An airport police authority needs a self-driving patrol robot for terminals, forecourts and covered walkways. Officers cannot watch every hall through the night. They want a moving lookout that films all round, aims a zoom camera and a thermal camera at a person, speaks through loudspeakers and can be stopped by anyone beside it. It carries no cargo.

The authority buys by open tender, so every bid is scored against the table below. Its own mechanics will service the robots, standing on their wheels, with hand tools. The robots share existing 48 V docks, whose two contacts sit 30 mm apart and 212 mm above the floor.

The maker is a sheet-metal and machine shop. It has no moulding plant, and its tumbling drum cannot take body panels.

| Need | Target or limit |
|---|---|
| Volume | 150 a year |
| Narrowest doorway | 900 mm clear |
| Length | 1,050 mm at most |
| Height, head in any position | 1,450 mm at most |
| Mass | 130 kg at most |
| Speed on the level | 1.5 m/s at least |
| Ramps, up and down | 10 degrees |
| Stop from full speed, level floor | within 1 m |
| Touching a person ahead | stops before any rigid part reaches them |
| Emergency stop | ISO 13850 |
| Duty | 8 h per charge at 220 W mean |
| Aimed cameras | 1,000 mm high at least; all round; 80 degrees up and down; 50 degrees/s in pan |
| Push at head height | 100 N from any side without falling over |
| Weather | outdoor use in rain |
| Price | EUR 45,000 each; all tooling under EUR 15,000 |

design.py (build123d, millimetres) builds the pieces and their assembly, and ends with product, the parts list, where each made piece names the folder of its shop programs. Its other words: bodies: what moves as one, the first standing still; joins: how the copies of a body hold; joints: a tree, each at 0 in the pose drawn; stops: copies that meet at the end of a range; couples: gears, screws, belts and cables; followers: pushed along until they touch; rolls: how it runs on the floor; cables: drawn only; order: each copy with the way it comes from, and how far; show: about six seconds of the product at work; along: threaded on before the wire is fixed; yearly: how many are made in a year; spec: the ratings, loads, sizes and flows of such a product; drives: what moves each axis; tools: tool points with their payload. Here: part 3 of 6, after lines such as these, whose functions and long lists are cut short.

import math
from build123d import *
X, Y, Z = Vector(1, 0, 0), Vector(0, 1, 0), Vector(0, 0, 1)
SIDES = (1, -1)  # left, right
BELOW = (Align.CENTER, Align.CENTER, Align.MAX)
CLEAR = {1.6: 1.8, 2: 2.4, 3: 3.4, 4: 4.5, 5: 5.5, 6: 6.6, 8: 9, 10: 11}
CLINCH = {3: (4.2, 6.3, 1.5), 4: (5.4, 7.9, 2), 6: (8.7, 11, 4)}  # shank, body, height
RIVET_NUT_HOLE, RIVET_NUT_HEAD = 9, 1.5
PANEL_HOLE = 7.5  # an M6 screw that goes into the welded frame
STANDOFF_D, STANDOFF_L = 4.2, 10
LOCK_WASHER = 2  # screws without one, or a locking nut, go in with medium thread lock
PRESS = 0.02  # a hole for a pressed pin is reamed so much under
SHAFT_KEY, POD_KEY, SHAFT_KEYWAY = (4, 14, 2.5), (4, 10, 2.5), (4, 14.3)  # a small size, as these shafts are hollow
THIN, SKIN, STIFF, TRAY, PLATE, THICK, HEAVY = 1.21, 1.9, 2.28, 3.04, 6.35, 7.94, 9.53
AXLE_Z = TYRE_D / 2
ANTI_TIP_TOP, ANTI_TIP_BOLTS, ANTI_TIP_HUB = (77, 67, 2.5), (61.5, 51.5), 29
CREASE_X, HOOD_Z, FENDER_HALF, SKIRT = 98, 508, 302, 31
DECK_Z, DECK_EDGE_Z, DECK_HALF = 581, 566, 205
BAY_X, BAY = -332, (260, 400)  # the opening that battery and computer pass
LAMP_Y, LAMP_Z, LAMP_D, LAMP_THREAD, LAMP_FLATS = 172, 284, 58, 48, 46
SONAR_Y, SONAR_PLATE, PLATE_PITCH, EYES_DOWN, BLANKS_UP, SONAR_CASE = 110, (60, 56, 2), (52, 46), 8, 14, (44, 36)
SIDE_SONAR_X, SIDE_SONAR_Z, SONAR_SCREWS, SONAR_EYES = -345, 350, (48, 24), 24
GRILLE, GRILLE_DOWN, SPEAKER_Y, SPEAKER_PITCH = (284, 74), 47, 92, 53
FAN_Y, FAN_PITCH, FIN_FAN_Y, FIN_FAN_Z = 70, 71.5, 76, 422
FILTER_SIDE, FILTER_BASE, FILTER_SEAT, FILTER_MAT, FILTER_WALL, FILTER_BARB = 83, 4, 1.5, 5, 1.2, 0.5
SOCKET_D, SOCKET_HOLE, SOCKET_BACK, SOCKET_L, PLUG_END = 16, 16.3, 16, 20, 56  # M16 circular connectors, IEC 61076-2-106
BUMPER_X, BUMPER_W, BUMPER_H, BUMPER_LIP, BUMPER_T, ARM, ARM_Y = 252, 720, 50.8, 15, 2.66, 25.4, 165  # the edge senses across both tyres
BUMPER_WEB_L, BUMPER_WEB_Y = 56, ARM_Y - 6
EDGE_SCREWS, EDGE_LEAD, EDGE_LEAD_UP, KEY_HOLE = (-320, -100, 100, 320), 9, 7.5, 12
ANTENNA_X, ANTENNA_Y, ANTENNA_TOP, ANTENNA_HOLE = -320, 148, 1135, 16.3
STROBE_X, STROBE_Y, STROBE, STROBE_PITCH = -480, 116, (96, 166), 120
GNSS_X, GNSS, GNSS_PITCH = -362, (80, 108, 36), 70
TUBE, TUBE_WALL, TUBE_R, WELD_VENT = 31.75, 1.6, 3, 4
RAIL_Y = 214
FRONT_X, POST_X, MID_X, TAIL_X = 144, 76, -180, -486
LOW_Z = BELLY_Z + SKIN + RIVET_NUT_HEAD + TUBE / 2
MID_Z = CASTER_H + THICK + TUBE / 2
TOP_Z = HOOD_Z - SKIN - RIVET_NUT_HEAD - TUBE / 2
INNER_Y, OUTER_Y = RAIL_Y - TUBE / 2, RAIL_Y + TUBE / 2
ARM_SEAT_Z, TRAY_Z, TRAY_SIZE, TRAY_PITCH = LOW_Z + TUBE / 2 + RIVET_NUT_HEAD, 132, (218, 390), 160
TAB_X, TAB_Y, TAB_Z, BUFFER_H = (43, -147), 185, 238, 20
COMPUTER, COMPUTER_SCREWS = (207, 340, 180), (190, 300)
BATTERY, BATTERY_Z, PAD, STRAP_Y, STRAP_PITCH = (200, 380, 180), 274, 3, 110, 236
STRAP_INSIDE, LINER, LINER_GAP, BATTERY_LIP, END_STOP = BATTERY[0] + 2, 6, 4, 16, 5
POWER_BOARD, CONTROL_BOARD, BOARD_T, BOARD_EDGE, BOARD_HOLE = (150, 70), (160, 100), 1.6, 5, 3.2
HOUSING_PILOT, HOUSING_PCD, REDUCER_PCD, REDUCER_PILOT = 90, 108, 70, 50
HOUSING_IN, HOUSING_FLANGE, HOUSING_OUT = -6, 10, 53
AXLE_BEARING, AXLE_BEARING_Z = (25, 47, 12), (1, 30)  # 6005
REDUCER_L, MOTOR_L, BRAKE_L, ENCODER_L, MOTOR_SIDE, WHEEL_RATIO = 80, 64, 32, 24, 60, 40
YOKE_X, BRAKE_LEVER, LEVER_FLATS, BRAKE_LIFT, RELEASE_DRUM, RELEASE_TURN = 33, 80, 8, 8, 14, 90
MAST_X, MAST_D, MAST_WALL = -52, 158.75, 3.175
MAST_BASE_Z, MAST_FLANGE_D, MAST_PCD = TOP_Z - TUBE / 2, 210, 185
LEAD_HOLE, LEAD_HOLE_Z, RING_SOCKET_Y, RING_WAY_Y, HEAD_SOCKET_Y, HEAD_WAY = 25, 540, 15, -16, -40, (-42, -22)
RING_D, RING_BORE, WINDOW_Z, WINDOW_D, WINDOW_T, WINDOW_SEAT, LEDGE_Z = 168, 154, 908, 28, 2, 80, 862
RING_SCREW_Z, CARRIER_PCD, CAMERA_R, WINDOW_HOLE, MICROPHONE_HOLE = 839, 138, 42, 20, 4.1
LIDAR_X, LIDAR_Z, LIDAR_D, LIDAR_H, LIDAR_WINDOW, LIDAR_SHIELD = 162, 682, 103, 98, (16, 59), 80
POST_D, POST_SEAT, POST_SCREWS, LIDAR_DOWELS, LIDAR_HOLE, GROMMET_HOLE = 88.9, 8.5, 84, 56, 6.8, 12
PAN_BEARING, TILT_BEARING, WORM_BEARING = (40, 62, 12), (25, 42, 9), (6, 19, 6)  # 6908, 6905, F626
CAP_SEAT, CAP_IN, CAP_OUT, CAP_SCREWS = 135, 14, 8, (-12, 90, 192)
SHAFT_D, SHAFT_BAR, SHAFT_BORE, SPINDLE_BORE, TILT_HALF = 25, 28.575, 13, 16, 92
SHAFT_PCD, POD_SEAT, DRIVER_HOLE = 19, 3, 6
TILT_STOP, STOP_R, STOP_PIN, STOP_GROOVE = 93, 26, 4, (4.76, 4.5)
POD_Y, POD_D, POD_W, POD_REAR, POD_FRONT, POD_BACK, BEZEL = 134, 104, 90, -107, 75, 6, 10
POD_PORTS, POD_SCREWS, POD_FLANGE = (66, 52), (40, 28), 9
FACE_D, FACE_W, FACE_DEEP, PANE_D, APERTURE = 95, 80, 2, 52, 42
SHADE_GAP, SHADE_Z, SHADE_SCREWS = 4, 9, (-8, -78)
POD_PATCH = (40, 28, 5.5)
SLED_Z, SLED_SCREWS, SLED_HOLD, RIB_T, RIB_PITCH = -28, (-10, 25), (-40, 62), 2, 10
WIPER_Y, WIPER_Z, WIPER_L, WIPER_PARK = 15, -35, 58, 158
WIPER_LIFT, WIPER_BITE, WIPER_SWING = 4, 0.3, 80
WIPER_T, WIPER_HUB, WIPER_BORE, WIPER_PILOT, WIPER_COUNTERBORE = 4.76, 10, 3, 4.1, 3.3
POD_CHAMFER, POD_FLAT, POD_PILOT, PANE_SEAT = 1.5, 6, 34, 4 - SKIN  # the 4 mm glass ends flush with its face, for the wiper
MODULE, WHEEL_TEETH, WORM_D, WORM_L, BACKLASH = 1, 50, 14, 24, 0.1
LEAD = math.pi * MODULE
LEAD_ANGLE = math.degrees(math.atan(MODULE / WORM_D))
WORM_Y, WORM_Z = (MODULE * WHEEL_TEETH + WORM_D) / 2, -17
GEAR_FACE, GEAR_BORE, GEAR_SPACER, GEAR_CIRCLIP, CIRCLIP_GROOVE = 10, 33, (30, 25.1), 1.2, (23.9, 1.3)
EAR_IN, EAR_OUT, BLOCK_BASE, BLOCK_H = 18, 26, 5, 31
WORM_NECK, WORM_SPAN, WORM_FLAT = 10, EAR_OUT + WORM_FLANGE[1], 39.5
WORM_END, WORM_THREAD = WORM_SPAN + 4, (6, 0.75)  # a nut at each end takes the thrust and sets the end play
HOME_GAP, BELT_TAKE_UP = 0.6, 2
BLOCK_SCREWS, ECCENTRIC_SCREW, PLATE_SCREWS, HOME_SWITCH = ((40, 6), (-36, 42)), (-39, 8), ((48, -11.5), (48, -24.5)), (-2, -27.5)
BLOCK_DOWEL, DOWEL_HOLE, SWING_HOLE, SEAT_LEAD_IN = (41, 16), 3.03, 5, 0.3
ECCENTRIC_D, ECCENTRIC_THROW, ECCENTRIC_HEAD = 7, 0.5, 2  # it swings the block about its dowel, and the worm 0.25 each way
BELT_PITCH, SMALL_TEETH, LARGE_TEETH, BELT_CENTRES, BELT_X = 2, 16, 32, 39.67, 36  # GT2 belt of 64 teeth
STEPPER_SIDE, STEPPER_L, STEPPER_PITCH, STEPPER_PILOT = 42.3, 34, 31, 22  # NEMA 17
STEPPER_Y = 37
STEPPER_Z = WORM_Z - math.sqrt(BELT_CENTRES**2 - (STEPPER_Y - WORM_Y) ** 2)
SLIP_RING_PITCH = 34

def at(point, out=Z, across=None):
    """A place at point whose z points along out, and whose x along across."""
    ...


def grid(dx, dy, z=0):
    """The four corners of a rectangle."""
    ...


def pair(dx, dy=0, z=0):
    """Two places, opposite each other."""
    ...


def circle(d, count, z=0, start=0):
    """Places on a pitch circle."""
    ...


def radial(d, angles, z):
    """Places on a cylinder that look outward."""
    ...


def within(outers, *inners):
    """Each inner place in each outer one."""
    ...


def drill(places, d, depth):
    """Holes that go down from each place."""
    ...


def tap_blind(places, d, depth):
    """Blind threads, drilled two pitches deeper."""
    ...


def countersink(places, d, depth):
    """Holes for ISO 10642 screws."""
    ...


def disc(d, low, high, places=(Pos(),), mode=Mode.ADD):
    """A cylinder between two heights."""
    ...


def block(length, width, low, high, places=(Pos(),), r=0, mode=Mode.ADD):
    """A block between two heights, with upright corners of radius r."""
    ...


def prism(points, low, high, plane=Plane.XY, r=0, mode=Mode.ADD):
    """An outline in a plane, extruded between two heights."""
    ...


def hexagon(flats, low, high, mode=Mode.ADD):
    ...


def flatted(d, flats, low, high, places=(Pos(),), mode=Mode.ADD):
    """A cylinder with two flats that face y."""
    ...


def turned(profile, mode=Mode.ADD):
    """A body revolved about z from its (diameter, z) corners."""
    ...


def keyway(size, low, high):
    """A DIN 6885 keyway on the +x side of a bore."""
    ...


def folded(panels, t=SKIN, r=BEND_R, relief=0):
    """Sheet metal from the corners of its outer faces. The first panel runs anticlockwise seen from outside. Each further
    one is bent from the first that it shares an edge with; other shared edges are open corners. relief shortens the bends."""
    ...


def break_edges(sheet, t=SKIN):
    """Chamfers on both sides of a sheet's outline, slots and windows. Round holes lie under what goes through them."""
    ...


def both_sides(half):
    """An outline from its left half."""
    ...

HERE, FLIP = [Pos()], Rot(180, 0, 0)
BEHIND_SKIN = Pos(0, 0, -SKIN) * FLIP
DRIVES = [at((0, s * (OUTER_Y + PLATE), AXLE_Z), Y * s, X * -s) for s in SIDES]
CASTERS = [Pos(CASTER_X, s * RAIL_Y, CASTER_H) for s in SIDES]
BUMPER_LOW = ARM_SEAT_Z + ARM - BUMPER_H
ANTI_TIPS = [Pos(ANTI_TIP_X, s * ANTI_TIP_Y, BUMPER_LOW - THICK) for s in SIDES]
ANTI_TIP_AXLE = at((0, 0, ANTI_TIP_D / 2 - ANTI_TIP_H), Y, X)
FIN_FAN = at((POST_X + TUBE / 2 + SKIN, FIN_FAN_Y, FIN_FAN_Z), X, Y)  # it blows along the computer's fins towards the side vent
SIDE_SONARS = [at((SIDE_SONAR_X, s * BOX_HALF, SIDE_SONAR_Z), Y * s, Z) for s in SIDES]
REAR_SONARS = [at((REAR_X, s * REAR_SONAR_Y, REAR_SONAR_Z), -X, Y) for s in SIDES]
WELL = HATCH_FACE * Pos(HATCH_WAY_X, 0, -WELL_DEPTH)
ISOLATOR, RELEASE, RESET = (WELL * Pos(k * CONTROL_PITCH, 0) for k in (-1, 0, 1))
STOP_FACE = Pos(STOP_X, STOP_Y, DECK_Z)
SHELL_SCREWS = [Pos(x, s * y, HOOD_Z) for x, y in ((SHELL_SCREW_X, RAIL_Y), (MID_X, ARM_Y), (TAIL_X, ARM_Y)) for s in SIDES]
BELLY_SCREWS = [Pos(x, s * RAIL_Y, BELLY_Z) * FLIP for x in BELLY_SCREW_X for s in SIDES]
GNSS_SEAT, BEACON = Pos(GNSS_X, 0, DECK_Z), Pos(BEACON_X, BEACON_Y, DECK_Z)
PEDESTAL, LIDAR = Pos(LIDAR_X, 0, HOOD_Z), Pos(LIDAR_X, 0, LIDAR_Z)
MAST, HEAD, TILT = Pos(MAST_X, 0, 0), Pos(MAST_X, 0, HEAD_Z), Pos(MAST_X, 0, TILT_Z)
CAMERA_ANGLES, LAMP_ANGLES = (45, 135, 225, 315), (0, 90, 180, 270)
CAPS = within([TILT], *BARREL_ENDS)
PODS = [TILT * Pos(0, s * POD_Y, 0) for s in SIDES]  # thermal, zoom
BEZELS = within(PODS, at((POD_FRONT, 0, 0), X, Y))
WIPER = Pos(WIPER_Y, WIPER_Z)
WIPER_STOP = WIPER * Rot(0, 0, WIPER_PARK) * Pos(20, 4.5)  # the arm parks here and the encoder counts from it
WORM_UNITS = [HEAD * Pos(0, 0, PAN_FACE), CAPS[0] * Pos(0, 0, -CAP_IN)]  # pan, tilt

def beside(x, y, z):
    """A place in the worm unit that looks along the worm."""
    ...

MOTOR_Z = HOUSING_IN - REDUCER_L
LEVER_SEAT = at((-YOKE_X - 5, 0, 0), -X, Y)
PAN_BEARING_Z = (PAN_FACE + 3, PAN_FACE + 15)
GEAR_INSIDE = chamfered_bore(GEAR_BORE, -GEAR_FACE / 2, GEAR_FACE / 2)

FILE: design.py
def make_worm_wheel():
    """Involute teeth that lean at the worm's lead angle; z = 0 is the middle of their face."""
    # Hobbed straight across instead of throated: the hardened worm is run in until it bears on a band 3 wide
    pitch_r, pressure = MODULE * WHEEL_TEETH / 2, math.radians(20)
    involute = lambda a: math.tan(a) - a
    half = lambda r: (LEAD / 2 - BACKLASH) / (2 * pitch_r) + involute(pressure) - involute(math.acos(pitch_r * math.cos(pressure) / r))
    twist = GEAR_FACE * math.tan(math.radians(LEAD_ANGLE)) / pitch_r
    point = lambda r, a: (r * math.cos(a - twist / 2), r * math.sin(a - twist / 2))
    radii, step = (pitch_r - 1.25 * MODULE, pitch_r, pitch_r + MODULE), 2 * math.pi / WHEEL_TEETH
    with BuildPart() as wheel:
        with BuildSketch(Plane.XY.offset(-GEAR_FACE / 2), mode=Mode.PRIVATE) as teeth:
            with BuildLine():
                for k in range(WHEEL_TEETH):
                    rise, fall = [[point(r, k * step - s * half(r)) for r in radii] for s in SIDES]
                    ThreePointArc(*rise)
                    Line(rise[-1], fall[-1])
                    ThreePointArc(*fall[::-1])
                    Line(fall[0], point(radii[0], (k + 1) * step - half(radii[0])))
            make_face()
        add(Solid.extrude_linear_with_rotation(teeth.sketch.face(), (0, 0, -GEAR_FACE / 2), (0, 0, GEAR_FACE), math.degrees(twist)))
        turned([(0, -GEAR_FACE / 2), *GEAR_INSIDE, (0, GEAR_FACE / 2)], Mode.SUBTRACT)
    return wheel.part


WORM_TIP, WORM_ROOT = WORM_D + 2 * MODULE, WORM_D - 2.5 * MODULE
WORM_GAP = LEAD / 2 - 2.5 * MODULE * math.tan(math.radians(20))  # at the root
WORM_HALF = [(WORM_TIP, WORM_L / 2 - 3), (WORM_NECK, WORM_L / 2), (WORM_NECK, WORM_SPAN - 6.3), (6, WORM_SPAN - 6.3), (6, WORM_END - 0.5), (5, WORM_END)]
WORM_OUTSIDE = [*[(d, -z) for d, z in reversed(WORM_HALF)], *WORM_HALF, (5, 47.1), (4.2, 47.5)]


def make_worm():
    """One right-hand start."""
    start, flank = -4.5 * LEAD, 2.5 * MODULE * math.tan(math.radians(20))
    with BuildPart() as gap:
        with BuildLine() as path:
            Helix(LEAD, LEAD, WORM_D / 2, center=(0, 0, start))
        with BuildSketch(Plane.XZ):
            root, top = WORM_ROOT / 2, WORM_ROOT / 2 + 2.5 * MODULE
            Polygon((root, start - WORM_GAP / 2), (top, start - WORM_GAP / 2 - flank), (top, start + WORM_GAP / 2 + flank), (root, start + WORM_GAP / 2), align=None)
        sweep(path=path.line, is_frenet=True)
    with BuildPart() as worm:
        turned([(0, -WORM_END), *WORM_OUTSIDE, (0, 47.5)])
        for k in range(9):
            with Locations((0, 0, k * LEAD)):
                add(gap.part, mode=Mode.SUBTRACT)
        block(2, 8, WORM_FLAT, 48, [Pos(3, 0)], mode=Mode.SUBTRACT)  # flat for the pulley's set screw
    return worm.part


def make_worm_block():
    with BuildPart() as body:
        prism([(46, 0), (46, 42), (30, 54), (-30, 54), (-46, 44), (-46, 0)], -BLOCK_BASE, 0, r=3)
        block(EAR_OUT - EAR_IN, 35, -BLOCK_H, 0, [Pos(s * (EAR_IN + EAR_OUT) / 2, 36.5) for s in SIDES])
        drill(HERE, 56, BLOCK_H)
        drill([beside(EAR_OUT, WORM_Y, WORM_Z)], WORM_BEARING[1], 2 * EAR_OUT)
        with Locations(*[at((s * EAR_OUT, WORM_Y, WORM_Z), X * s) for s in SIDES]):
            Cone(WORM_BEARING[1] / 2 - 1, WORM_BEARING[1] / 2 + SEAT_LEAD_IN, 1 + SEAT_LEAD_IN, align=BELOW, mode=Mode.SUBTRACT)
        drill([Pos(x, y) for x, y in BLOCK_SCREWS], SWING_HOLE, BLOCK_BASE)
        drill([Pos(*BLOCK_DOWEL)], DOWEL_HOLE, BLOCK_BASE)
        with BuildSketch(), Locations(ECCENTRIC_SCREW):
            SlotCenterToCenter(3 * ECCENTRIC_THROW, ECCENTRIC_D)
        extrude(amount=-BLOCK_BASE, mode=Mode.SUBTRACT)
        drill([beside(EAR_OUT, y, z) for y, z in PLATE_SCREWS], 3, EAR_OUT - EAR_IN)
    return body.part


def make_motor_plate():
    motor = Pos(STEPPER_Y, STEPPER_Z, TRAY)
    with BuildPart() as plate:
        prism([(8, -7), (8, -23), (-7, -23), (-7, -32.5), (STEPPER_Y - 20, -32.5), (STEPPER_Y - 20, STEPPER_Z - 21), (STEPPER_Y + 20, STEPPER_Z - 21), (STEPPER_Y + 20, -7)], 0, TRAY, r=2)
        block(23, 43, -TRAY, 0, [Pos(WORM_Y, WORM_Z + 10, TRAY)], r=11.4, mode=Mode.SUBTRACT)
        with BuildSketch(Plane(motor)):
            SlotCenterToCenter(BELT_TAKE_UP, STEPPER_PILOT + 0.6, rotation=90)
            with Locations(*grid(STEPPER_PITCH, STEPPER_PITCH)):
                SlotCenterToCenter(BELT_TAKE_UP, CLEAR[3], rotation=90)
        extrude(amount=-TRAY, mode=Mode.SUBTRACT)
        countersink([Pos(y, z, TRAY) for y, z in PLATE_SCREWS], 3, TRAY)  # the heads locate the plate
        drill([Pos(*HOME_SWITCH, TRAY)], 5, TRAY)
    return plate.part


POD_FLANGE_OUTSIDE = [(61, -POD_FLANGE), (62, 0.5 - POD_FLANGE), (62, -0.5), (61, 0), (POD_PILOT - 0.1, 0), (POD_PILOT - 0.1, POD_SEAT - 1), (POD_PILOT - 1.1, POD_SEAT - 0.5)]
POD_FLANGE_INSIDE = [(26.03, -POD_FLANGE), (25.03, 0.5 - POD_FLANGE), (25.03, POD_SEAT - 0.5)]


def make_pod_flange():
    with BuildPart() as flange:
        turned(POD_FLANGE_OUTSIDE + POD_FLANGE_INSIDE[::-1])
        keyway(SHAFT_KEYWAY, -POD_FLANGE, POD_SEAT)
        countersink(within(grid(*POD_SCREWS, -POD_FLANGE), FLIP), 4, POD_FLANGE)
        drill(pair(0, 2 * STOP_R), STOP_PIN - PRESS, POD_FLANGE)  # the upper one takes the stop pin
    return flange.part


def pod_outline(d, width, low, high, mode=Mode.ADD):
    """A round section with two upright flats."""
    with BuildSketch(Plane.XY.offset(low), mode=Mode.PRIVATE) as section:
        Circle(d / 2)
        Rectangle(width, d, mode=Mode.INTERSECT)
        fillet(section.vertices(), 8)
    extrude(section.sketch, amount=high - low, mode=mode)


def make_pod_body():
    """An extrusion along z with four screw ports and ribs for the sled. Its -x flat takes the flange and is screwed to the shaft's end."""
    with BuildPart() as pod:
        pod_outline(POD_D, POD_W, POD_REAR, POD_FRONT)
        with BuildSketch(Plane.XY.offset(POD_REAR)) as room:
            Circle(POD_D / 2 - 3.5)
            Rectangle(POD_W - 2 * POD_FLAT, POD_D, mode=Mode.INTERSECT)
            with Locations(*grid(POD_PORTS[0] + 10, POD_PORTS[1] + 10)):
                RectangleRounded(19, 19, 4.5, mode=Mode.SUBTRACT)
            with Locations(*grid(RIB_PITCH, POD_D)):
                Rectangle(RIB_T, POD_D + 2 * (SLED_Z - TRAY), mode=Mode.SUBTRACT)
        extrude(amount=POD_FRONT - POD_REAR, mode=Mode.SUBTRACT)
        tap_blind(grid(*POD_PORTS, POD_FRONT) + within(grid(*POD_PORTS, POD_REAR), FLIP), 3, 9)
        inner = at((-POD_W / 2, 0, 0), -X, Z)
        drill([inner], POD_PILOT, POD_SEAT)
        drill([inner], SHAFT_BORE - 1, POD_FLAT)
        drill(within([inner], *circle(SHAFT_PCD, 3)), CLEAR[3], POD_FLAT)
        drill(within([at((POD_W / 2, 0, 0), X, Z)], *circle(SHAFT_PCD, 3)), DRIVER_HOLE, POD_FLAT)
        countersink([place for z in SLED_HOLD for place in radial(POD_D, (90, 270), z)], 3, 5)  # the shade pad covers the upper two
        drill(within([inner], *grid(*POD_SCREWS)) + [at((POD_W / 2, 0, z), X) for z in SHADE_SCREWS], 4, POD_FLAT)
    return pod.part


def make_pod_bezel():
    floor = BEZEL - FACE_DEEP
    with BuildPart() as bezel:
        pod_outline(POD_D, POD_W, 0, BEZEL)
        chamfer(bezel.edges().group_by(Axis.Z)[-1], POD_CHAMFER)
        pod_outline(FACE_D + 0.6, FACE_W + 0.6, floor, BEZEL, Mode.SUBTRACT)
        drill([Pos(0, 0, floor)], PANE_D + 2, PANE_SEAT)
        drill([Pos(0, 0, floor)], APERTURE, floor)
        countersink(grid(*POD_PORTS, floor), 3, floor)
        drill([WIPER * Pos(0, 0, floor)], WIPER_PILOT, floor)
        drill([WIPER_STOP * Pos(0, 0, floor)], 3 - PRESS, floor)
        drill(within([WIPER], *pair(9, z=floor)), CLEAR[1.6], floor)
        drill(within([WIPER], *pair(9, z=floor)), WIPER_COUNTERBORE, 2)
    return bezel.part


def make_pod_back():
    with BuildPart() as back:
        pod_outline(POD_D, POD_W, 0, POD_BACK)
        chamfer(back.edges().group_by(Axis.Z)[-1], POD_CHAMFER)
        countersink(grid(*POD_PORTS, POD_BACK), 3, POD_BACK)
    return back.part


def make_thermal_face():
    with BuildPart() as face:
        pod_outline(FACE_D, FACE_W, 0, SKIN)
        Hole(APERTURE / 2)
    return face.part


def make_camera_face():
    with BuildPart() as face:
        add(make_thermal_face())
        Hole(PANE_D / 2 + 0.3)
        drill(within([WIPER, WIPER_STOP], Pos(0, 0, SKIN)), 3.6, SKIN)
    return face.part


def make_camera_sled():
    """It is screwed down on the pod's ribs before and behind the camera; the tab is a grip."""
    low = SLED_Z - TRAY
    heel = (POD_REAR + 2, 24, low)
    with BuildPart() as sled:
        folded([both_sides([heel, (38, 24, low), (42, 7, low), (SLED_HOLD[1] + 6, 7, low)]), both_sides([heel, (*heel[:2], SLED_Z + 16)])], TRAY, 3.5)
        drill([Pos(x, 0, SLED_Z) for x in SLED_SCREWS], CLEAR[3], TRAY)
        drill([Pos(x, 0, SLED_Z) for x in SLED_HOLD], 3, TRAY)
    return sled.part


def make_pod_patch():
    """Foam under the sunshade that shuts the driver's holes."""
    with BuildPart() as patch:
        block(*POD_PATCH[:2], -POD_PATCH[2], 0, r=6)
        drill([Pos(SHADE_SCREWS[0], 0)], 9, POD_PATCH[2])
    return patch.part


def sunshade(s, brushed):
    """A rolled sheet over the top and the outer side of a pod, drawn out to a visor."""
    r, rear = POD_W / 2 + SHADE_GAP, POD_REAR - POD_BACK - 4
    arc = lambda radius, a: (s * radius * math.cos(math.radians(a)), SHADE_Z + radius * math.sin(math.radians(a)))
    with BuildLine(Plane.YZ.offset(rear)) as section:
        Line((s * r, -27), arc(r, 0))
        ThreePointArc(arc(r, 0), arc(r, 70), arc(r, 135))
    with BuildPart() as side_view:
        prism([(rear - 1, -40), (40, -40), (104, 64), (rear - 1, 64)], -POD_W, POD_W, Plane.XZ)
    inside = Shell([(Face.extrude(edge, X * 240) & side_view.part).face() for edge in section.line.edges()])
    with BuildPart() as shade:
        add(Solid.thicken(inside, -s * THIN))
        drill([at((x, s * (r + THIN), 0), Y * s) for x in SHADE_SCREWS], CLEAR[4], THIN)
        if brushed:
            break_edges(shade, THIN)
    return shade.part


def make_left_sunshade(brushed=True):
    return sunshade(1, brushed)


def make_right_sunshade(brushed=True):
    return sunshade(-1, brushed)


def make_wiper_arm():
    with BuildPart() as arm:
        with BuildSketch():
            Circle(WIPER_HUB / 2)
            SlotCenterPoint((WIPER_L / 2, 0), (WIPER_L - 3, 0), 6)
        extrude(amount=WIPER_T)
        Hole(WIPER_BORE / 2)
        drill(radial(WIPER_HUB, [180], WIPER_T / 2), 2, WIPER_HUB / 2)
    return arm.part


def make_wiper_blade():
    with BuildPart() as blade:
        half = [(1.5, 0), (1.5, -1.2), (0.35, -1.8), (0.35, -WIPER_LIFT - WIPER_BITE)]
        prism(half + [(-y, z) for y, z in reversed(half)], 14, WIPER_L, Plane.YZ)
    return blade.part


def make_shade_pad():
    with BuildPart() as pad:
        block(150, 10, -0.2, 5.8, [Pos(-5, 0)])  # bears a hand on the sunshade
    return pad.part


# ---------------------------------------------------------------- trays and boards

POWER_TRAY = Pos(MAST_X, 0, TRAY_Z + TRAY)  # it drops out of the frame once the belly pan is off
LEDGE, LEDGE_Y = Pos(0, 0, HOOD_Z), 242  # boards, fuses and network lie open once the deck lid is off
COMPUTER_TRAY = Pos(MAST_X, 0, TAB_Z + BUFFER_H + TRAY)
CROSSWISE, EAR, EAR_T = Rot(0, 0, 90), 12, 4
# Bought boxes with two ears: length, width and height, and their places on the tray
POWER_UNITS = {
    "Servo drive": ((84, 72, 32), [Pos(-65, s * 114) * CROSSWISE for s in SIDES]),
    "Safety relay": ((90, 40, 30), [Pos(-65, 0) * CROSSWISE]),
    "Computer converter": ((74, 64, 32), [Pos(5, -136) * CROSSWISE]),
    "Sensor converter": ((74, 64, 32), [Pos(5, 136) * CROSSWISE]),
    "Contactor": ((44, 42, 52), [Pos(-4, 0) * CROSSWISE]),
    "Precharge relay": ((40, 30, 22), [Pos(8, 60)]),
    "Inertial unit": ((36, 36, 16), [Pos(52, 0)]),
    "Logic converter": ((46, 40, 20), [Pos(76, -100) * CROSSWISE]),
}
SIGNAL_UNITS = {
    "Ethernet switch": ((90, 82, 38), [Pos(-350, LEDGE_Y + 8)]),
    "Router": ((100, 56, 26), [Pos(-442, -LEDGE_Y)]),
    "Amplifier": ((60, 40, 20), [Pos(-464, LEDGE_Y)]),
    "Breakout box": ((96, 40, 26), [Pos(-528, 144) * CROSSWISE]),
    "Head relay": ((50, 30, 28), [Pos(-528, -122) * CROSSWISE]),
    "Charge diode": ((46, 30, 18), [Pos(-528, -200) * CROSSWISE]),
}
JACKS = [at((45, 15 * k, z), X, Y) for z in (14, 28) for k in range(-2, 3)]  # RJ45, IEC 60603-7
TRUNK_SOCKETS = [at((20 * s, -20, 14), -Y) for s in SIDES]
POWER_BOARD_AT, CONTROL_BOARD_AT = Pos(-262, -239), Pos(-517, 0) * CROSSWISE
# Pin 1 of each keyed socket on the boards
POWER_SOCKETS = {"Battery": (-64, 1.5), "Drives": (-37.2, -16), "24 V converter": (-15, -16), "12 V converter": (5, -16), "5 V converter": (25, -16), "Battery voltage": (66, -14)}
CONTROL_SOCKETS = {
    "12 V in": (-70, 28), "Battery voltage": (-72, -15), "5 V in": (-72, -26), "CAN drives": (42, 41), "CAN computer": (58, 41),
    "Pan motor": (72, 8), "Tilt motor": (72, -19), "Wiper motor": (62, -41), "Head relay": (34, -9), "Field clear": (-46, 41),
    **{f"Ultrasonic {k + 1}": (x, 41) for k, x in enumerate((26, -18, 10, -34))},
    **{name: (10 * k - 65, -41) for k, name in enumerate(("Headlamps", "Red strobe", "Blue strobe", "Fans", "Infrared lamps", "Status lamp"))},
    **{name: (12.5 * k + 10, -41) for k, name in enumerate(("Pan home", "Tilt home", "Wiper encoder", "Safety relay state"))},
}


def ears(size):
    return pair(size[0] + EAR + 2)


def board_holes(size):
    """Corners and middles of the long sides."""
    return [Pos(a * (size[0] / 2 - BOARD_EDGE), b * (size[1] / 2 - BOARD_EDGE)) for a in (1, 0, -1) for b in SIDES]


def unit_holes(units):
    return [hole for size, places in units.values() for hole in within(places, *ears(size))]


TRAY_SCREWS = grid(TRAY_PITCH, 2 * TAB_Y)


def make_power_tray():
    corners = [(s * TRAY_SIZE[0] / 2, TRAY_SIZE[1] / 2, -TRAY) for s in (-1, 1)]
    with BuildPart() as tray:
        folded([both_sides(corners), *[both_sides([corner, (*corner[:2], 16)]) for corner in corners]], TRAY, 3.5)
        drill(TRAY_SCREWS, PANEL_HOLE, TRAY)
        drill(unit_holes(POWER_UNITS), 3, TRAY)
    return tray.part

def make_computer_tray():
    with BuildPart() as tray:
        block(COMPUTER[0] + 5, 2 * TAB_Y + 20, -TRAY, 0, r=5)
        block(120, 240, -TRAY, 0, r=20, mode=Mode.SUBTRACT)
        drill(grid(TAB_X[0] - TAB_X[1], 2 * TAB_Y), PANEL_HOLE, TRAY)
        drill(grid(*COMPUTER_SCREWS), CLEAR[4], TRAY)
    return tray.part


def bare_board(size):
    with BuildPart() as board:
        block(*size, 0, BOARD_T)
        drill(within(board_holes(size), Pos(0, 0, BOARD_T)), BOARD_HOLE, BOARD_T)
    return board.part


def make_power_board():
    return bare_board(POWER_BOARD)


def make_controller_board():
    return bare_board(CONTROL_BOARD)


# ---------------------------------------------------------------- bought electrics


def make_unit(name):
    """A boxed unit on a base with two ears, ribbed on top, with a keyed socket in the middle."""
    size = (POWER_UNITS | SIGNAL_UNITS)[name][0]
    length, width, height = size
    with BuildPart() as unit:
        block(length + 2 * EAR, width, 0, EAR_T, r=3)
        block(length, width, EAR_T, height, r=2)
        block(length, 3, height - 3, height, pair(0, 0.5 * width) + pair(0, 0.75 * width), mode=Mode.SUBTRACT)
        block(0.8 * length, 10, height, height + 4)
        drill(within(ears(size), Pos(0, 0, EAR_T)), CLEAR[3], EAR_T)
    return unit.part


def make_ethernet_switch():
    with BuildPart() as switch:
        add(make_unit("Ethernet switch"))
        block(11.9, 8.4, -14, 0, JACKS, mode=Mode.SUBTRACT)
    return switch.part


def make_breakout_box():
    with BuildPart() as box:
        add(make_unit("Breakout box"))
        disc(SOCKET_D, 0, 12, TRUNK_SOCKETS)
    return box.part


def make_battery():
    with BuildPart() as pack:
        block(*BATTERY[:2], 0, BATTERY[2], r=8)
        fillet(pack.edges().group_by(Axis.Z)[-1], 3)
        block(24, 70, BATTERY[2], BATTERY[2] + 12, [Pos(60, 0)], r=3)  # keyed power and CAN socket
        block(120, 16, BATTERY[2], BATTERY[2] + 32, pair(0, 320), r=3)  # handles
        block(96, 16, BATTERY[2], BATTERY[2] + 23, pair(0, 320), mode=Mode.SUBTRACT)
    return pack.part


def make_computer():
    length, width, height = COMPUTER
    with BuildPart() as computer:
        block(length, width, 0, height, r=4)
        block(length, 6, height - 18, height, [Pos(0, 12 * k - 160) for k in range(15)], mode=Mode.SUBTRACT)  # heat sink
        block(length, 1.5, height - 2, height, [Pos(0, 22)], mode=Mode.SUBTRACT)  # the graphics module begins here
        block(150, 24, 0, 3, [at((length / 2, 0, 130), X, Y)], r=2)  # sockets
        drill(within(grid(*COMPUTER_SCREWS), FLIP), 4, 10)
    return computer.part


def make_buffer():
    with BuildPart() as buffer:
        disc(20, 0, BUFFER_H)
        disc(6, -18, 0)
        drill([Pos(0, 0, BUFFER_H)], 6, 6)
    return buffer.part


def make_headlamp():
    with BuildPart() as lamp:
        turned([(0, -30), (36, -30), (44, -22), (44, 0), (LAMP_D, 0), (LAMP_D, 2), (LAMP_D - 4, 4), (LAMP_D - 8, 4), (LAMP_D - 9, 2.5), (0, 2.5)])
        flatted(LAMP_THREAD, LAMP_FLATS, -22, 0)
        with Locations(*circle(32, 6, 2.5), (0, 0, 2.5)):
            Cone(2.5, 7.3, 5, align=BELOW, mode=Mode.SUBTRACT)  # reflectors
    return lamp.part


def make_sonar():
    with BuildPart() as sonar:
        block(56, 32, -18, 0, r=3)
        disc(18, 0, SKIN + 3, pair(SONAR_EYES))
        drill(pair(SONAR_EYES, z=SKIN + 3), 13, 1)
        drill(grid(*SONAR_SCREWS), 3, 8)
    return sonar.part


def make_front_sonar():
    """The flanged kind, which goes in from outside."""
    eyes = within([Pos(0, -EYES_DOWN, SONAR_PLATE[2])], *pair(SONAR_EYES))
    with BuildPart() as sonar:
        block(*SONAR_CASE, -18, 0, r=5)
        block(*SONAR_PLATE[:2], 0, SONAR_PLATE[2], r=3)
        disc(18, 0, 2, eyes)
        disc(22, 0, 0.8, eyes)
        disc(13, 1, 2, eyes, Mode.SUBTRACT)
        drill(within([Pos(0, BLANKS_UP, SONAR_PLATE[2])], *pair(SONAR_EYES)), 18, 0.6)  # blind seats for a second pair of eyes
        drill(grid(*PLATE_PITCH, SONAR_PLATE[2]), CLEAR[3], SONAR_PLATE[2])
    return sonar.part


def make_speaker():
    with BuildPart() as speaker:
        block(66, 66, -2, 0, r=6)
        turned([(0, -33), (45, -33), (45, -19), (36, -19), (60, -2), (0, -2)])
        turned([(0, 0), (56, 0), (20, -12), (0, -9)], Mode.SUBTRACT)
        drill(grid(SPEAKER_PITCH, SPEAKER_PITCH), 3.6, 2)
    return speaker.part


def make_fan():
    with BuildPart() as fan:
        block(80, 80, -25, 0, r=4)
        Hole(76.4 / 2)
        disc(35, -23, 0)
        block(78, 4, -3, 0, [Pos(), CROSSWISE])
        with Locations(*within(circle(53, 7, -13), Rot(40, 0, 0))):
            Box(20, 18, 1.2)
        drill(grid(FAN_PITCH, FAN_PITCH), 4.3, 25)
    return fan.part


def make_filter_base():
    with BuildPart() as base:
        block(FILTER_SIDE, FILTER_SIDE, 0, FILTER_BASE, r=4)
        Hole(78 / 2)
        drill(grid(FAN_PITCH, FAN_PITCH, FILTER_BASE), CLEAR[4], FILTER_BASE)
        drill(grid(FAN_PITCH, FAN_PITCH, FILTER_BASE), 8.5, FILTER_BASE - FILTER_SEAT)
        block(2, 24, 0, FILTER_BASE / 2, pair(FILTER_SIDE), mode=Mode.SUBTRACT)  # the cover's barbs catch here
    return base.part


def make_filter_mat():
    with BuildPart() as mat:
        block(FILTER_SIDE, FILTER_SIDE, FILTER_BASE, FILTER_BASE + FILTER_MAT, r=4)
    return mat.part


def make_filter_cover():
    """It is pulled off by hand to wash the mat."""
    inside, top, catch = FILTER_SIDE + 0.2, FILTER_BASE + FILTER_MAT, FILTER_BASE / 2
    with BuildPart() as cover:
        block(inside + 2 * FILTER_WALL, inside + 2 * FILTER_WALL, 0.4, top + FILTER_WALL, r=4 + FILTER_WALL)
        block(inside, inside, 0, top, r=4, mode=Mode.SUBTRACT)
        block(36, 36, top, top + FILTER_WALL, grid(39, 39), r=3, mode=Mode.SUBTRACT)
        for s in SIDES:
            prism([(s * inside / 2, 0.4), (s * inside / 2, catch), (s * (FILTER_SIDE / 2 - FILTER_BARB), catch)], -10, 10, Plane.XZ)
    return cover.part


def make_stop_button():
    with BuildPart() as button:
        turned([(0, -47), (20, -47), (20, -14), (22, -14), (22, 0), (29.5, 0), (29.5, 11), (20, 11), (20, 20), (40, 22), (40, 33), (32, 38), (0, 39)])
    return button.part


def make_isolator():
    with BuildPart() as switch:
        turned([(0, -30), (20, -30), (20, -12), (22, -12), (22, 0), (40, 0), (40, 6), (30, 10), (0, 10)])
        block(38, 9, 10, 22, r=3)
    return switch.part


def make_reset_button():
    with BuildPart() as button:
        turned([(0, -26), (20, -26), (20, -12), (22, -12), (22, 0), (29, 0), (29, 8), (22, 8), (22, 10), (0, 10)])
    return button.part


def make_release_case():
    with BuildPart() as case:
        turned([(0, -12), (22, -12), (22, 0), (36, 0), (36, 10), (0, 10)])
        disc(7, 0, 24, [at((RELEASE_DRUM, 0, 5), -Y)])  # the sheath's socket
        disc(2 * RELEASE_DRUM + 0.1, 2, 8, mode=Mode.SUBTRACT)
        disc(8.1, 8, 10, mode=Mode.SUBTRACT)
    return case.part


def make_release_handle():
    with BuildPart() as handle:
        disc(2 * RELEASE_DRUM, 2.05, 7.95)
        disc(8, 7, 11)
        block(38, 9, 10.2, 22, r=3)
    return handle.part


def make_bulkhead_socket():
    with BuildPart() as socket:
        turned([(0, -SOCKET_BACK), (15, -SOCKET_BACK), (15, -3), (20, -3), (20, 0), (SOCKET_D, 0), (SOCKET_D, SOCKET_L), (0, SOCKET_L)])
    return socket.part


def make_cable_plug():
    with BuildPart() as plug:
        turned([(0, SOCKET_L), (SOCKET_D, SOCKET_L), (SOCKET_D, SOCKET_L - 6), (18.5, SOCKET_L - 6), (18.5, 28), (17, 29), (17, PLUG_END - 10), (11, PLUG_END), (0, PLUG_END)])
    return plug.part


def make_beacon():
    with BuildPart() as lamp:
        disc(29, 0, 34)
        fillet(lamp.edges().sort_by(Axis.Z)[-1], 9)
        disc(32, 0, 8)
        disc(22, -18, 0)
    return lamp.part


def make_antenna_base():
    with BuildPart() as base:
        turned([(0, -16), (16, -16), (16, 0), (36, 0), (36, 4), (23, 5), (23, 54), (21, 56), (0, 56)])
        hexagon(29, 4, 18)
    return base.part


def make_antenna_rod():
    top = ANTENNA_TOP - DECK_Z
    with BuildPart() as rod:
        turned([(0, 56), (19, 56), (19, top - 18), (21, top - 18), (21, top - 2), (17, top), (0, top)])
    return rod.part


def make_whip_antenna():
    with BuildPart() as whip:
        turned([(0, -10), (6.35, -10), (6.35, 0), (16, 0), (15, 6), (8, 28), (3, 32), (3, 66), (6, 68), (6, 84), (3, 86), (3, 135), (0, 136)])
    return whip.part


def make_satellite_antenna():
    with BuildPart() as radome:
        block(*GNSS[:2], 0, GNSS[2], r=14)
        fillet(radome.edges().group_by(Axis.Z)[-1], 8)
        drill(within(pair(0, GNSS_PITCH), FLIP), 4, 8)
    return radome.part


def make_strobe_base():
    with BuildPart() as base:
        with BuildSketch():
            RectangleRounded(*STROBE, 16)
        extrude(amount=15, taper=18)
        drill(within(pair(0, STROBE_PITCH), FLIP), 4, 8)
    return base.part


def make_strobe_lens():
    with BuildPart() as lens:
        block(STROBE[0] - 14, STROBE[1] - 14, 15, 34, r=12)
        fillet(lens.edges().group_by(Axis.Z)[-1], 7)
        block(STROBE[0] - 34, 3, 33, 34, [Pos(0, 14 * k) for k in range(-4, 5)], mode=Mode.SUBTRACT)  # flutes
    return lens.part


def make_lidar_base():
    with BuildPart() as base:
        disc(LIDAR_D, 0, LIDAR_WINDOW[0])
        disc(10, -2, 5, radial(LIDAR_D, [180], 8))
        drill([FLIP], 6.35, 10)
        drill(within(pair(0, LIDAR_DOWELS), FLIP), 4.1, 6)
    return base.part


def make_lidar_window():
    with BuildPart() as window:
        disc(LIDAR_D - 1, *LIDAR_WINDOW)
    return window.part


def make_lidar_top():
    with BuildPart() as top:
        disc(LIDAR_D, LIDAR_WINDOW[1], LIDAR_H - 2.5)
        disc(74, LIDAR_H - 2.5, LIDAR_H)
    return top.part


def make_grommet():
    with BuildPart() as grommet:
        turned([(5, -6.5), (11.5, -6.5), (13.5, -4), (GROMMET_HOLE, -4), (GROMMET_HOLE, 0), (16, 0), (15, 2), (5, 2)])
    return grommet.part


def make_ring_camera():
    with BuildPart() as camera:
        block(38, 38, 0, 13, r=3)
        turned([(0, 13), (18, 13), (18, 22), (14, 22), (14, 27), (17, 27), (17, 32), (12, 32), (0, 33.5)])
        drill(pair(28, 28, 13), CLEAR[2], 13)
    return camera.part


def make_infrared_lamp():
    with BuildPart() as lamp:
        turned([(0, -14), (19.8, -14), (19.8, 0), (WINDOW_D + 0.6, 0), (WINDOW_D + 0.6, 2.5), (0, 3.5)])
    return lamp.part


def make_zoom_camera():
    with BuildPart() as camera:
        block(84, 50, SLED_Z, 28, [Pos(14, 0)], r=3)
        block(4, 10, -2, 4, [Pos(-30, 0)])  # keyed socket; its plug, 8 x 4, passes the tilt shaft
        disc(44, 56, POD_FRONT - 2, [at((0, 0, 0), X)])
        drill([at((POD_FRONT - 2, 0, 0), X)], 36, 2)
        drill([Pos(x, 0, SLED_Z) * FLIP for x in SLED_SCREWS], 3, 6)
    return camera.part


def make_thermal_camera():
    with BuildPart() as camera:
        block(56, 44, SLED_Z, 22, [Pos(8, 0)], r=3)
        block(4, 10, -3, 3, [Pos(-22, 0)])  # keyed socket
        disc(34, 36, 52, [at((0, 0, 0), X)])
        disc(42, 52, POD_FRONT - 2, [at((0, 0, 0), X)])
        drill([at((POD_FRONT - 2, 0, 0), X)], 34, 2)
        drill([Pos(x, 0, SLED_Z) * FLIP for x in SLED_SCREWS], 3, 6)
    return camera.part


def make_slip_ring_stator():
    with BuildPart() as stator:
        disc(22, -36, 0)
        block(44, 24, -2.5, 0, r=10)
        drill(HERE, 12.1, 30)
        drill(pair(SLIP_RING_PITCH), CLEAR[3], 2.5)
    return stator.part


def make_slip_ring_rotor():
    with BuildPart() as rotor:
        disc(12, -29.9, THICK + 6)
        disc(15.9, THICK + 6, THICK + 19)
    return rotor.part


def make_stepper():
    with BuildPart() as motor:
        block(STEPPER_SIDE, STEPPER_SIDE, -STEPPER_L, 0)
        chamfer(motor.edges().filter_by(Axis.Z), 4.5)
        disc(STEPPER_PILOT, 0, 2)
        disc(5.1, 2 - STEPPER_L, 2, mode=Mode.SUBTRACT)
        disc(22.4, 8 - STEPPER_L, -8, mode=Mode.SUBTRACT)
        drill(grid(STEPPER_PITCH, STEPPER_PITCH), 3, 4.5)
    return motor.part


def make_stepper_rotor():
    with BuildPart() as rotor:
        disc(5, 2.5 - STEPPER_L, 24)
        disc(22, 8.1 - STEPPER_L, -8.1)
        block(2, 6, 9, 24, [Pos(3, 0)], mode=Mode.SUBTRACT)
    return rotor.part


def pitch_radius(teeth):
    return teeth * BELT_PITCH / (2 * math.pi)


def make_pulley(teeth, bore):
    """A flanged GT2 pulley; z = 0 is the middle of its belt."""
    d = 2 * pitch_radius(teeth) - 0.5
    with BuildPart() as pulley:
        disc(d, -3.5, 3.5)
        disc(1.3, -3.5, 3.5, circle(d - 0.2, teeth), mode=Mode.SUBTRACT)
        disc(d + 3, -0.5, 0.5, [Pos(0, 0, -4), Pos(0, 0, 4)])
        disc(bore + 8, 4.5, 11.5)
        Hole(bore / 2)
        drill(radial(bore + 8, [0], 8), 3, 5)
    return pulley.part


def make_belt():
    """The belt's back round both pulleys, the large one at the origin; its teeth are left off."""
    lean = math.asin((pitch_radius(LARGE_TEETH) - pitch_radius(SMALL_TEETH)) / BELT_CENTRES)
    with BuildPart() as belt:
        for step, mode in ((0.4, Mode.ADD), (-0.25, Mode.SUBTRACT)):
            large, small = pitch_radius(LARGE_TEETH) + step, pitch_radius(SMALL_TEETH) + step
            a, b = (large * math.sin(lean), large * math.cos(lean)), (BELT_CENTRES + small * math.sin(lean), small * math.cos(lean))
            with BuildSketch():
                with BuildLine():
                    Line(a, b)
                    ThreePointArc(b, (BELT_CENTRES + small, 0), (b[0], -b[1]))
                    Line((b[0], -b[1]), (a[0], -a[1]))
                    ThreePointArc((a[0], -a[1]), (-large, 0), a)
                make_face()
            extrude(amount=3, both=True, mode=mode)
    return belt.part


def make_wiper_motor():
    with BuildPart() as motor:
        block(12, 10, -30, 0, r=1)
        disc(4, 0, 0.7)
        disc(3.05, -8, 1, mode=Mode.SUBTRACT)
        disc(6, -7, -4, mode=Mode.SUBTRACT)
        drill(pair(9), 1.6, 3)
    return motor.part


def make_wiper_shaft():
    with BuildPart() as shaft:
        disc(WIPER_BORE - 0.02, -7.9, BEZEL + 9)
        block(2, 4, BEZEL + 2, BEZEL + 9, [Pos(-2, 0)], mode=Mode.SUBTRACT)  # flat for the set screw
        disc(5.8, -6.95, -4.05)
    return shaft.part


# ---------------------------------------------------------------- standard parts


def shank(d, length):
    return [(0, -length), (0.76 * d, -length), (d, 0.12 * d - length)]


def make_cap_screw(d, length):
    """ISO 4762"""
    head, key = {1.6: (3, 1.5), 2: (3.8, 1.5), 3: (5.5, 2.5), 4: (7, 3), 5: (8.5, 4), 6: (10, 5), 6.35: (9.5, 4.76), 8: (13, 6), 10: (16, 8)}[d]
    with BuildPart() as screw:
        turned([*shank(d, length), (d, 0), (head, 0), (head, 0.9 * d), (0.9 * head, d), (0, d)])
        hexagon(key, 0.45 * d, d, Mode.SUBTRACT)
    return screw.part


def make_hexagon_screw(d, length):
    """ISO 4017"""
    flats, height = {6: (10, 4)}[d]
    with BuildPart() as screw:
        turned([*shank(d, length), (d, 0), (0, 0)])
        hexagon(flats, 0, height)
    return screw.part


def make_button_screw(d, length):
    """ISO 7380"""
    head, key = {3: (5.7, 2), 4: (7.6, 2.5), 5: (9.5, 3), 6: (10.5, 4), 8: (14, 5), 10: (17.5, 6)}[d]
    with BuildPart() as screw:
        turned([*shank(d, length), (d, 0), (head, 0), (head, 0.08 * d), (0.9 * head, 0.22 * d), (1.25 * key, 0.55 * d), (0, 0.55 * d)])
        hexagon(key, 0.2 * d, d, Mode.SUBTRACT)
    return screw.part


def make_sunk_screw(d, length):
    """ISO 10642"""
    with BuildPart() as screw:
        turned([*shank(d, length), (d, -0.62 * d), (2.24 * d, 0), (0, 0)])
        hexagon({3: 2, 4: 2.5}[d], -0.44 * d, 0, Mode.SUBTRACT)
    return screw.part


def make_set_screw(d, length):
    """ISO 4026"""
    with BuildPart() as screw:
        turned([*shank(d, length), (d, 0), (0, 0)])
        hexagon(d / 2, -d / 2, 0, Mode.SUBTRACT)
    return screw.part


def make_nut(d, flats, height):
    with BuildPart() as nut:
        hexagon(flats, 0, height)
        Hole(d / 2)
    return nut.part


def make_lock_nut(d, flats, height):
    """ISO 10511"""
    with BuildPart() as nut:
        hexagon(flats, 0, 0.8 * d)
        turned([(0, 0.8 * d), (0.95 * flats, 0.8 * d), (0.8 * flats, height), (0, height)])
        Hole(d / 2)
    return nut.part


def make_washer(bore, d, height):
    with BuildPart() as washer:
        disc(d, 0, height)
        Hole(bore / 2)
    return washer.part


def make_round(d, length):
    """A dowel, a round pane or a barrel-shaped sensor."""
    with BuildPart() as body:
        disc(d, 0, length)
        chamfer(body.edges().filter_by(GeomType.CIRCLE), 0.3)
    return body.part


def make_clinch_nut(d):
    hole, body, height = CLINCH[d]
    with BuildPart() as nut:
        turned([(d, -0.9), (hole, -0.9), (hole, 0), (body, 0), (body, height), (d, height)])
    return nut.part


def make_rivet_nut():
    with BuildPart() as nut:
        turned([(6, -14), (8.2, -14), (RIVET_NUT_HOLE, -13.6), (RIVET_NUT_HOLE, 0), (13, 0), (13, RIVET_NUT_HEAD), (6, RIVET_NUT_HEAD)])
    return nut.part


def make_key(width, height, length):
    """DIN 6885 A, standing on its seat's floor."""
    with BuildPart() as key:
        with BuildSketch():
            SlotOverall(length, width)
        extrude(amount=height)
    return key.part


def make_inner_ring(bore, d, width):
    return make_washer(bore, bore + 0.32 * (d - bore), width)


def make_outer_ring(bore, d, width, flange=None):
    """With its balls and seals, which lie a little below the faces."""
    split, race = bore + 0.32 * (d - bore), d - 0.3 * (d - bore)
    with BuildPart() as ring:
        turned([(split, 0.3), (race, 0.3), (race, 0), (d, 0), (d, width), (race, width), (race, width - 0.3), (split, width - 0.3)])
        if flange:
            add(make_washer(race, *flange))
    return ring.part


def make_shaft_seal(bore, d, width):
    with BuildPart() as seal:
        turned([(bore + 3, 0), (d, 0), (d, width - 0.7), (d - 1, width), (d - 4, width), (d - 4, 2), (bore + 4.2, 2), (bore + 4.6, width - 1), (bore + 3, width - 0.4), (bore, width - 1.6), (bore, width - 2.2), (bore + 2.8, 2)])
    return seal.part


def make_circlip(inner, outer, t, gap):
    """DIN 471 or 472 in its groove; the lugs are left off."""
    with BuildPart() as clip:
        add(make_washer(inner, outer, t))
        block(gap, outer, 0, t, [Pos(0, -outer / 2)], mode=Mode.SUBTRACT)
    return clip.part


def make_o_ring(bore, cord):
    with BuildPart() as ring:
        Torus((bore + cord) / 2, cord / 2)
    return ring.part


# ---------------------------------------------------------------- where each copy stands


def up(z):
    return Pos(0, 0, z)


def locked(washer, screw, seats):
    return {washer: seats, screw: within(seats, up(LOCK_WASHER))}


ARM_Z = ARM_SEAT_Z + ARM / 2
BUMPER = at((BUMPER_X, 0, BUMPER_LOW + BUMPER_H / 2), X, Y)
ARM_SCREWS = [Pos(x, s * ARM_Y, ARM_SEAT_Z) for x in (POST_X, FRONT_X) for s in SIDES]
SIGNAL_SCREWS = within([LEDGE], *unit_holes(SIGNAL_UNITS))
TABS = [Pos(x, s * TAB_Y, TAB_Z) * Rot(0, 0, turn) for x, turn in zip(TAB_X, (0, 180)) for s in SIDES]
BATTERY_BAY = Pos(BAY_X, 0, BATTERY_Z + SKIN)
STRAP_SCREWS = within([BATTERY_BAY], *grid(STRAP_PITCH, 2 * STRAP_Y))
BOARDS = within([LEDGE], POWER_BOARD_AT, CONTROL_BOARD_AT)
BOARD_POSTS = within(BOARDS[:1], *board_holes(POWER_BOARD)) + within(BOARDS[1:], *board_holes(CONTROL_BOARD))
SONARS = SIDE_SONARS + REAR_SONARS
WHEEL_MOTORS = [drive * up(MOTOR_Z) * Rot(0, 0, turn) for drive, turn in zip(DRIVES, (0, 180))]  # sockets to the rear, release levers forward
BRAKE_YOKES = within(WHEEL_MOTORS, up(-MOTOR_L - BRAKE_L / 2))
# Lidar, camera ring and head: where each socket's flange bears, and the thickness of its panel
SOCKETS, SOCKET_PANELS = [PEDESTAL * up(-SKIN), MAST * Pos(0, RING_SOCKET_Y, LEDGE_Z + STIFF) * FLIP, HEAD * Pos(0, HEAD_SOCKET_Y) * FLIP], (SKIN, STIFF, THICK)
RING_CAMERAS = within([MAST], *radial(2 * CAMERA_R, CAMERA_ANGLES, WINDOW_Z))
TILT_SHAFT = TILT * at((0, 0, 0), Y, -X)
WORMS = within(WORM_UNITS, at((0, WORM_Y, WORM_Z), X, -Y))
STEPPERS = within(WORM_UNITS, beside(EAR_OUT, STEPPER_Y, STEPPER_Z))
WIPER_AXIS = BEZELS[1] * WIPER
WIPER_ARM = WIPER_AXIS * up(BEZEL - FACE_DEEP + SKIN + WIPER_LIFT) * Rot(0, 0, WIPER_PARK)
SHADE_SEATS = [pod * at((x, s * POD_W / 2, 0), Y * s) for pod, s in zip(PODS, SIDES) for x in SHADE_SCREWS]
BEARINGS = {
    "Axle bearing": within(DRIVES, *map(up, AXLE_BEARING_Z)),
    "Pan bearing": within([HEAD], *map(up, PAN_BEARING_Z)),
    "Tilt bearing": within(CAPS, up(0.1 - CAP_IN)),
    "Worm bearing": within(WORMS, up(WORM_SPAN) * FLIP, up(-WORM_SPAN)),
}

AT = {
    "Lower rail": [Pos((FRONT_X + MID_X) / 2, s * RAIL_Y, LOW_Z) * FLIP for s in SIDES],
    "Top rail": [Pos((POST_X + TAIL_X) / 2, s * RAIL_Y, TOP_Z) for s in SIDES],
    "Caster rail": [Pos((MID_X + TAIL_X - TUBE) / 2, s * RAIL_Y, MID_Z) * FLIP for s in SIDES],
    "Cross member": [Pos(x, 0, z) * CROSSWISE for x, z in ((FRONT_X, LOW_Z), (POST_X, LOW_Z), (MID_X, LOW_Z), (TAIL_X, MID_Z), (POST_X, TOP_Z), (MID_X, TOP_Z), (TAIL_X, TOP_Z))],
    "Post": [at((x, s * RAIL_Y, (LOW_Z + TOP_Z) / 2), X, Z) for s in SIDES for x in (POST_X, MID_X)],
    "Tail post": [at((TAIL_X, s * RAIL_Y, (MID_Z + TOP_Z) / 2), X, Z) for s in SIDES],
    "Axle plate": [at((0, s * (OUTER_Y + PLATE / 2), AXLE_Z), -Y, X) for s in SIDES],
    "Caster plate": [CASTERS[0], CASTERS[1] * Rot(0, 0, 180)],
    "Mast plate": [MAST * up(MAST_BASE_Z)],
    "Buffer tab": TABS,
    "Tray tab": within([POWER_TRAY], *TRAY_SCREWS),
    "Fan plate": [FIN_FAN],
    "Rail plug": [at((x + end * TUBE / 2, s * RAIL_Y, LOW_Z), X * end, Y) for x, end in ((FRONT_X, 1), (MID_X, -1)) for s in SIDES],
    "Battery tray": [BATTERY_BAY * up(-SKIN)],
    "Strap clinch nut": within(STRAP_SCREWS, BEHIND_SKIN),
    "Rivet nut": within(ARM_SCREWS + within(BELLY_SCREWS + SHELL_SCREWS, up(-SKIN)), up(-RIVET_NUT_HEAD)),
    "Bumper bar": [BUMPER],
    "Bumper arm": [Pos((BUMPER_X + POST_X - TUBE / 2) / 2, s * ARM_Y, ARM_Z) for s in SIDES],
    "Bumper web": [at((BUMPER_X - BUMPER_WEB_L / 2, s * BUMPER_WEB_Y, (BUMPER_LOW + ARM_SEAT_Z) / 2), Y, X) for s in SIDES],
    **dict.fromkeys(("Edge rail", "Safety edge"), [BUMPER * up(BUMPER_T)]),
    "Edge screw": [BUMPER * Pos(x, 0) * FLIP for x in EDGE_SCREWS],
    "Bumper cable bush": [BUMPER * Pos(ARM_Y, EDGE_LEAD_UP, BUMPER_T - ARM)],
    "Bumper screw": within(ARM_SCREWS, up(TUBE_WALL)),
    "Anti-tip plate": [ANTI_TIPS[0], ANTI_TIPS[1] * up(THICK) * FLIP],
    "Anti-tip fork": ANTI_TIPS,
    "Anti-tip wheel": within(ANTI_TIPS, ANTI_TIP_AXLE),
    "Anti-tip screw": within(within(ANTI_TIPS, *grid(*ANTI_TIP_BOLTS, -ANTI_TIP_TOP[2])), FLIP),
    "Power tray": [POWER_TRAY],
    "Tray screw": within(within([POWER_TRAY], *TRAY_SCREWS), up(-TRAY) * FLIP),
    **{name: within([POWER_TRAY], *places) for name, (size, places) in POWER_UNITS.items()},
    **{name: within([LEDGE], *places) for name, (size, places) in SIGNAL_UNITS.items()},
    "Power unit screw": within([POWER_TRAY * up(EAR_T)], *unit_holes(POWER_UNITS)),
    "Signal unit screw": within(SIGNAL_SCREWS, up(EAR_T)),
    "Ledge clinch nut": within(SIGNAL_SCREWS, BEHIND_SKIN),
    "Standoff": within(BOARD_POSTS, up(-SKIN)),
    "Power board": [BOARDS[0] * up(STANDOFF_L - SKIN)],
    "Controller board": [BOARDS[1] * up(STANDOFF_L - SKIN)],
    "Board screw": within(BOARD_POSTS, up(STANDOFF_L - SKIN + BOARD_T)),
    "Rubber buffer": TABS,
    "Computer tray": [COMPUTER_TRAY],
    "Computer": [COMPUTER_TRAY * Rot(0, 0, 180)],  # sockets towards the bay, fins towards the vent
    "Computer screw": within(within([COMPUTER_TRAY], *grid(*COMPUTER_SCREWS, -TRAY)), FLIP),
    "Buffer screw": within(TABS, up(BUFFER_H + TRAY)),
    "Battery pad": [BATTERY_BAY],
    "Battery": [BATTERY_BAY * up(PAD)],
    "Battery strap": within([BATTERY_BAY], *pair(0, 2 * STRAP_Y)),
    "Strap liner": within([BATTERY_BAY], *pair(0, 2 * STRAP_Y, PAD + BATTERY[2] + LINER_GAP)),
    "Battery stop": [BATTERY_BAY * at((0, s * (INNER_Y - SKIN), (BATTERY_LIP - SKIN + PAD) / 2), Y * -s, X) for s in SIDES],
    "Strap screw": within(STRAP_SCREWS, up(SKIN)),
    "Isolator bracket": [WELL],
    "Isolator switch": [ISOLATOR],
    **dict.fromkeys(("Release case", "Release handle"), [RELEASE]),
    "Reset button": [RESET],
    "Stop button": [STOP_FACE],
    "Status lamp": [BEACON],
    "Panel nut": within([ISOLATOR, STOP_FACE, BEACON, RELEASE, RESET], BEHIND_SKIN),
    **{f"{name} {ring} ring": places for name, places in BEARINGS.items() for ring in ("inner", "outer")},
    **dict.fromkeys(("Bearing housing", "Bearing spacer", "Stub axle", "Wheel hub", "Reducer case", "Reducer output"), DRIVES),
    "Housing circlip": within(DRIVES, up(42.05)),
    "Axle seal": within(DRIVES, up(HOUSING_OUT - 1) * FLIP),
    "Axle circlip": within(DRIVES, up(-0.25)),
    "Reducer screw": within(DRIVES, *circle(REDUCER_PCD, 4, HOUSING_OUT - 22, 45)),
    **dict.fromkeys(("Reducer input", "Drive motor stator", "Drive motor rotor"), WHEEL_MOTORS),
    "Drive motor brake": within(WHEEL_MOTORS, up(-MOTOR_L)),
    "Brake yoke": BRAKE_YOKES,
    "Brake lever": within(BRAKE_YOKES, LEVER_SEAT),
    "Switch bracket": HERE,
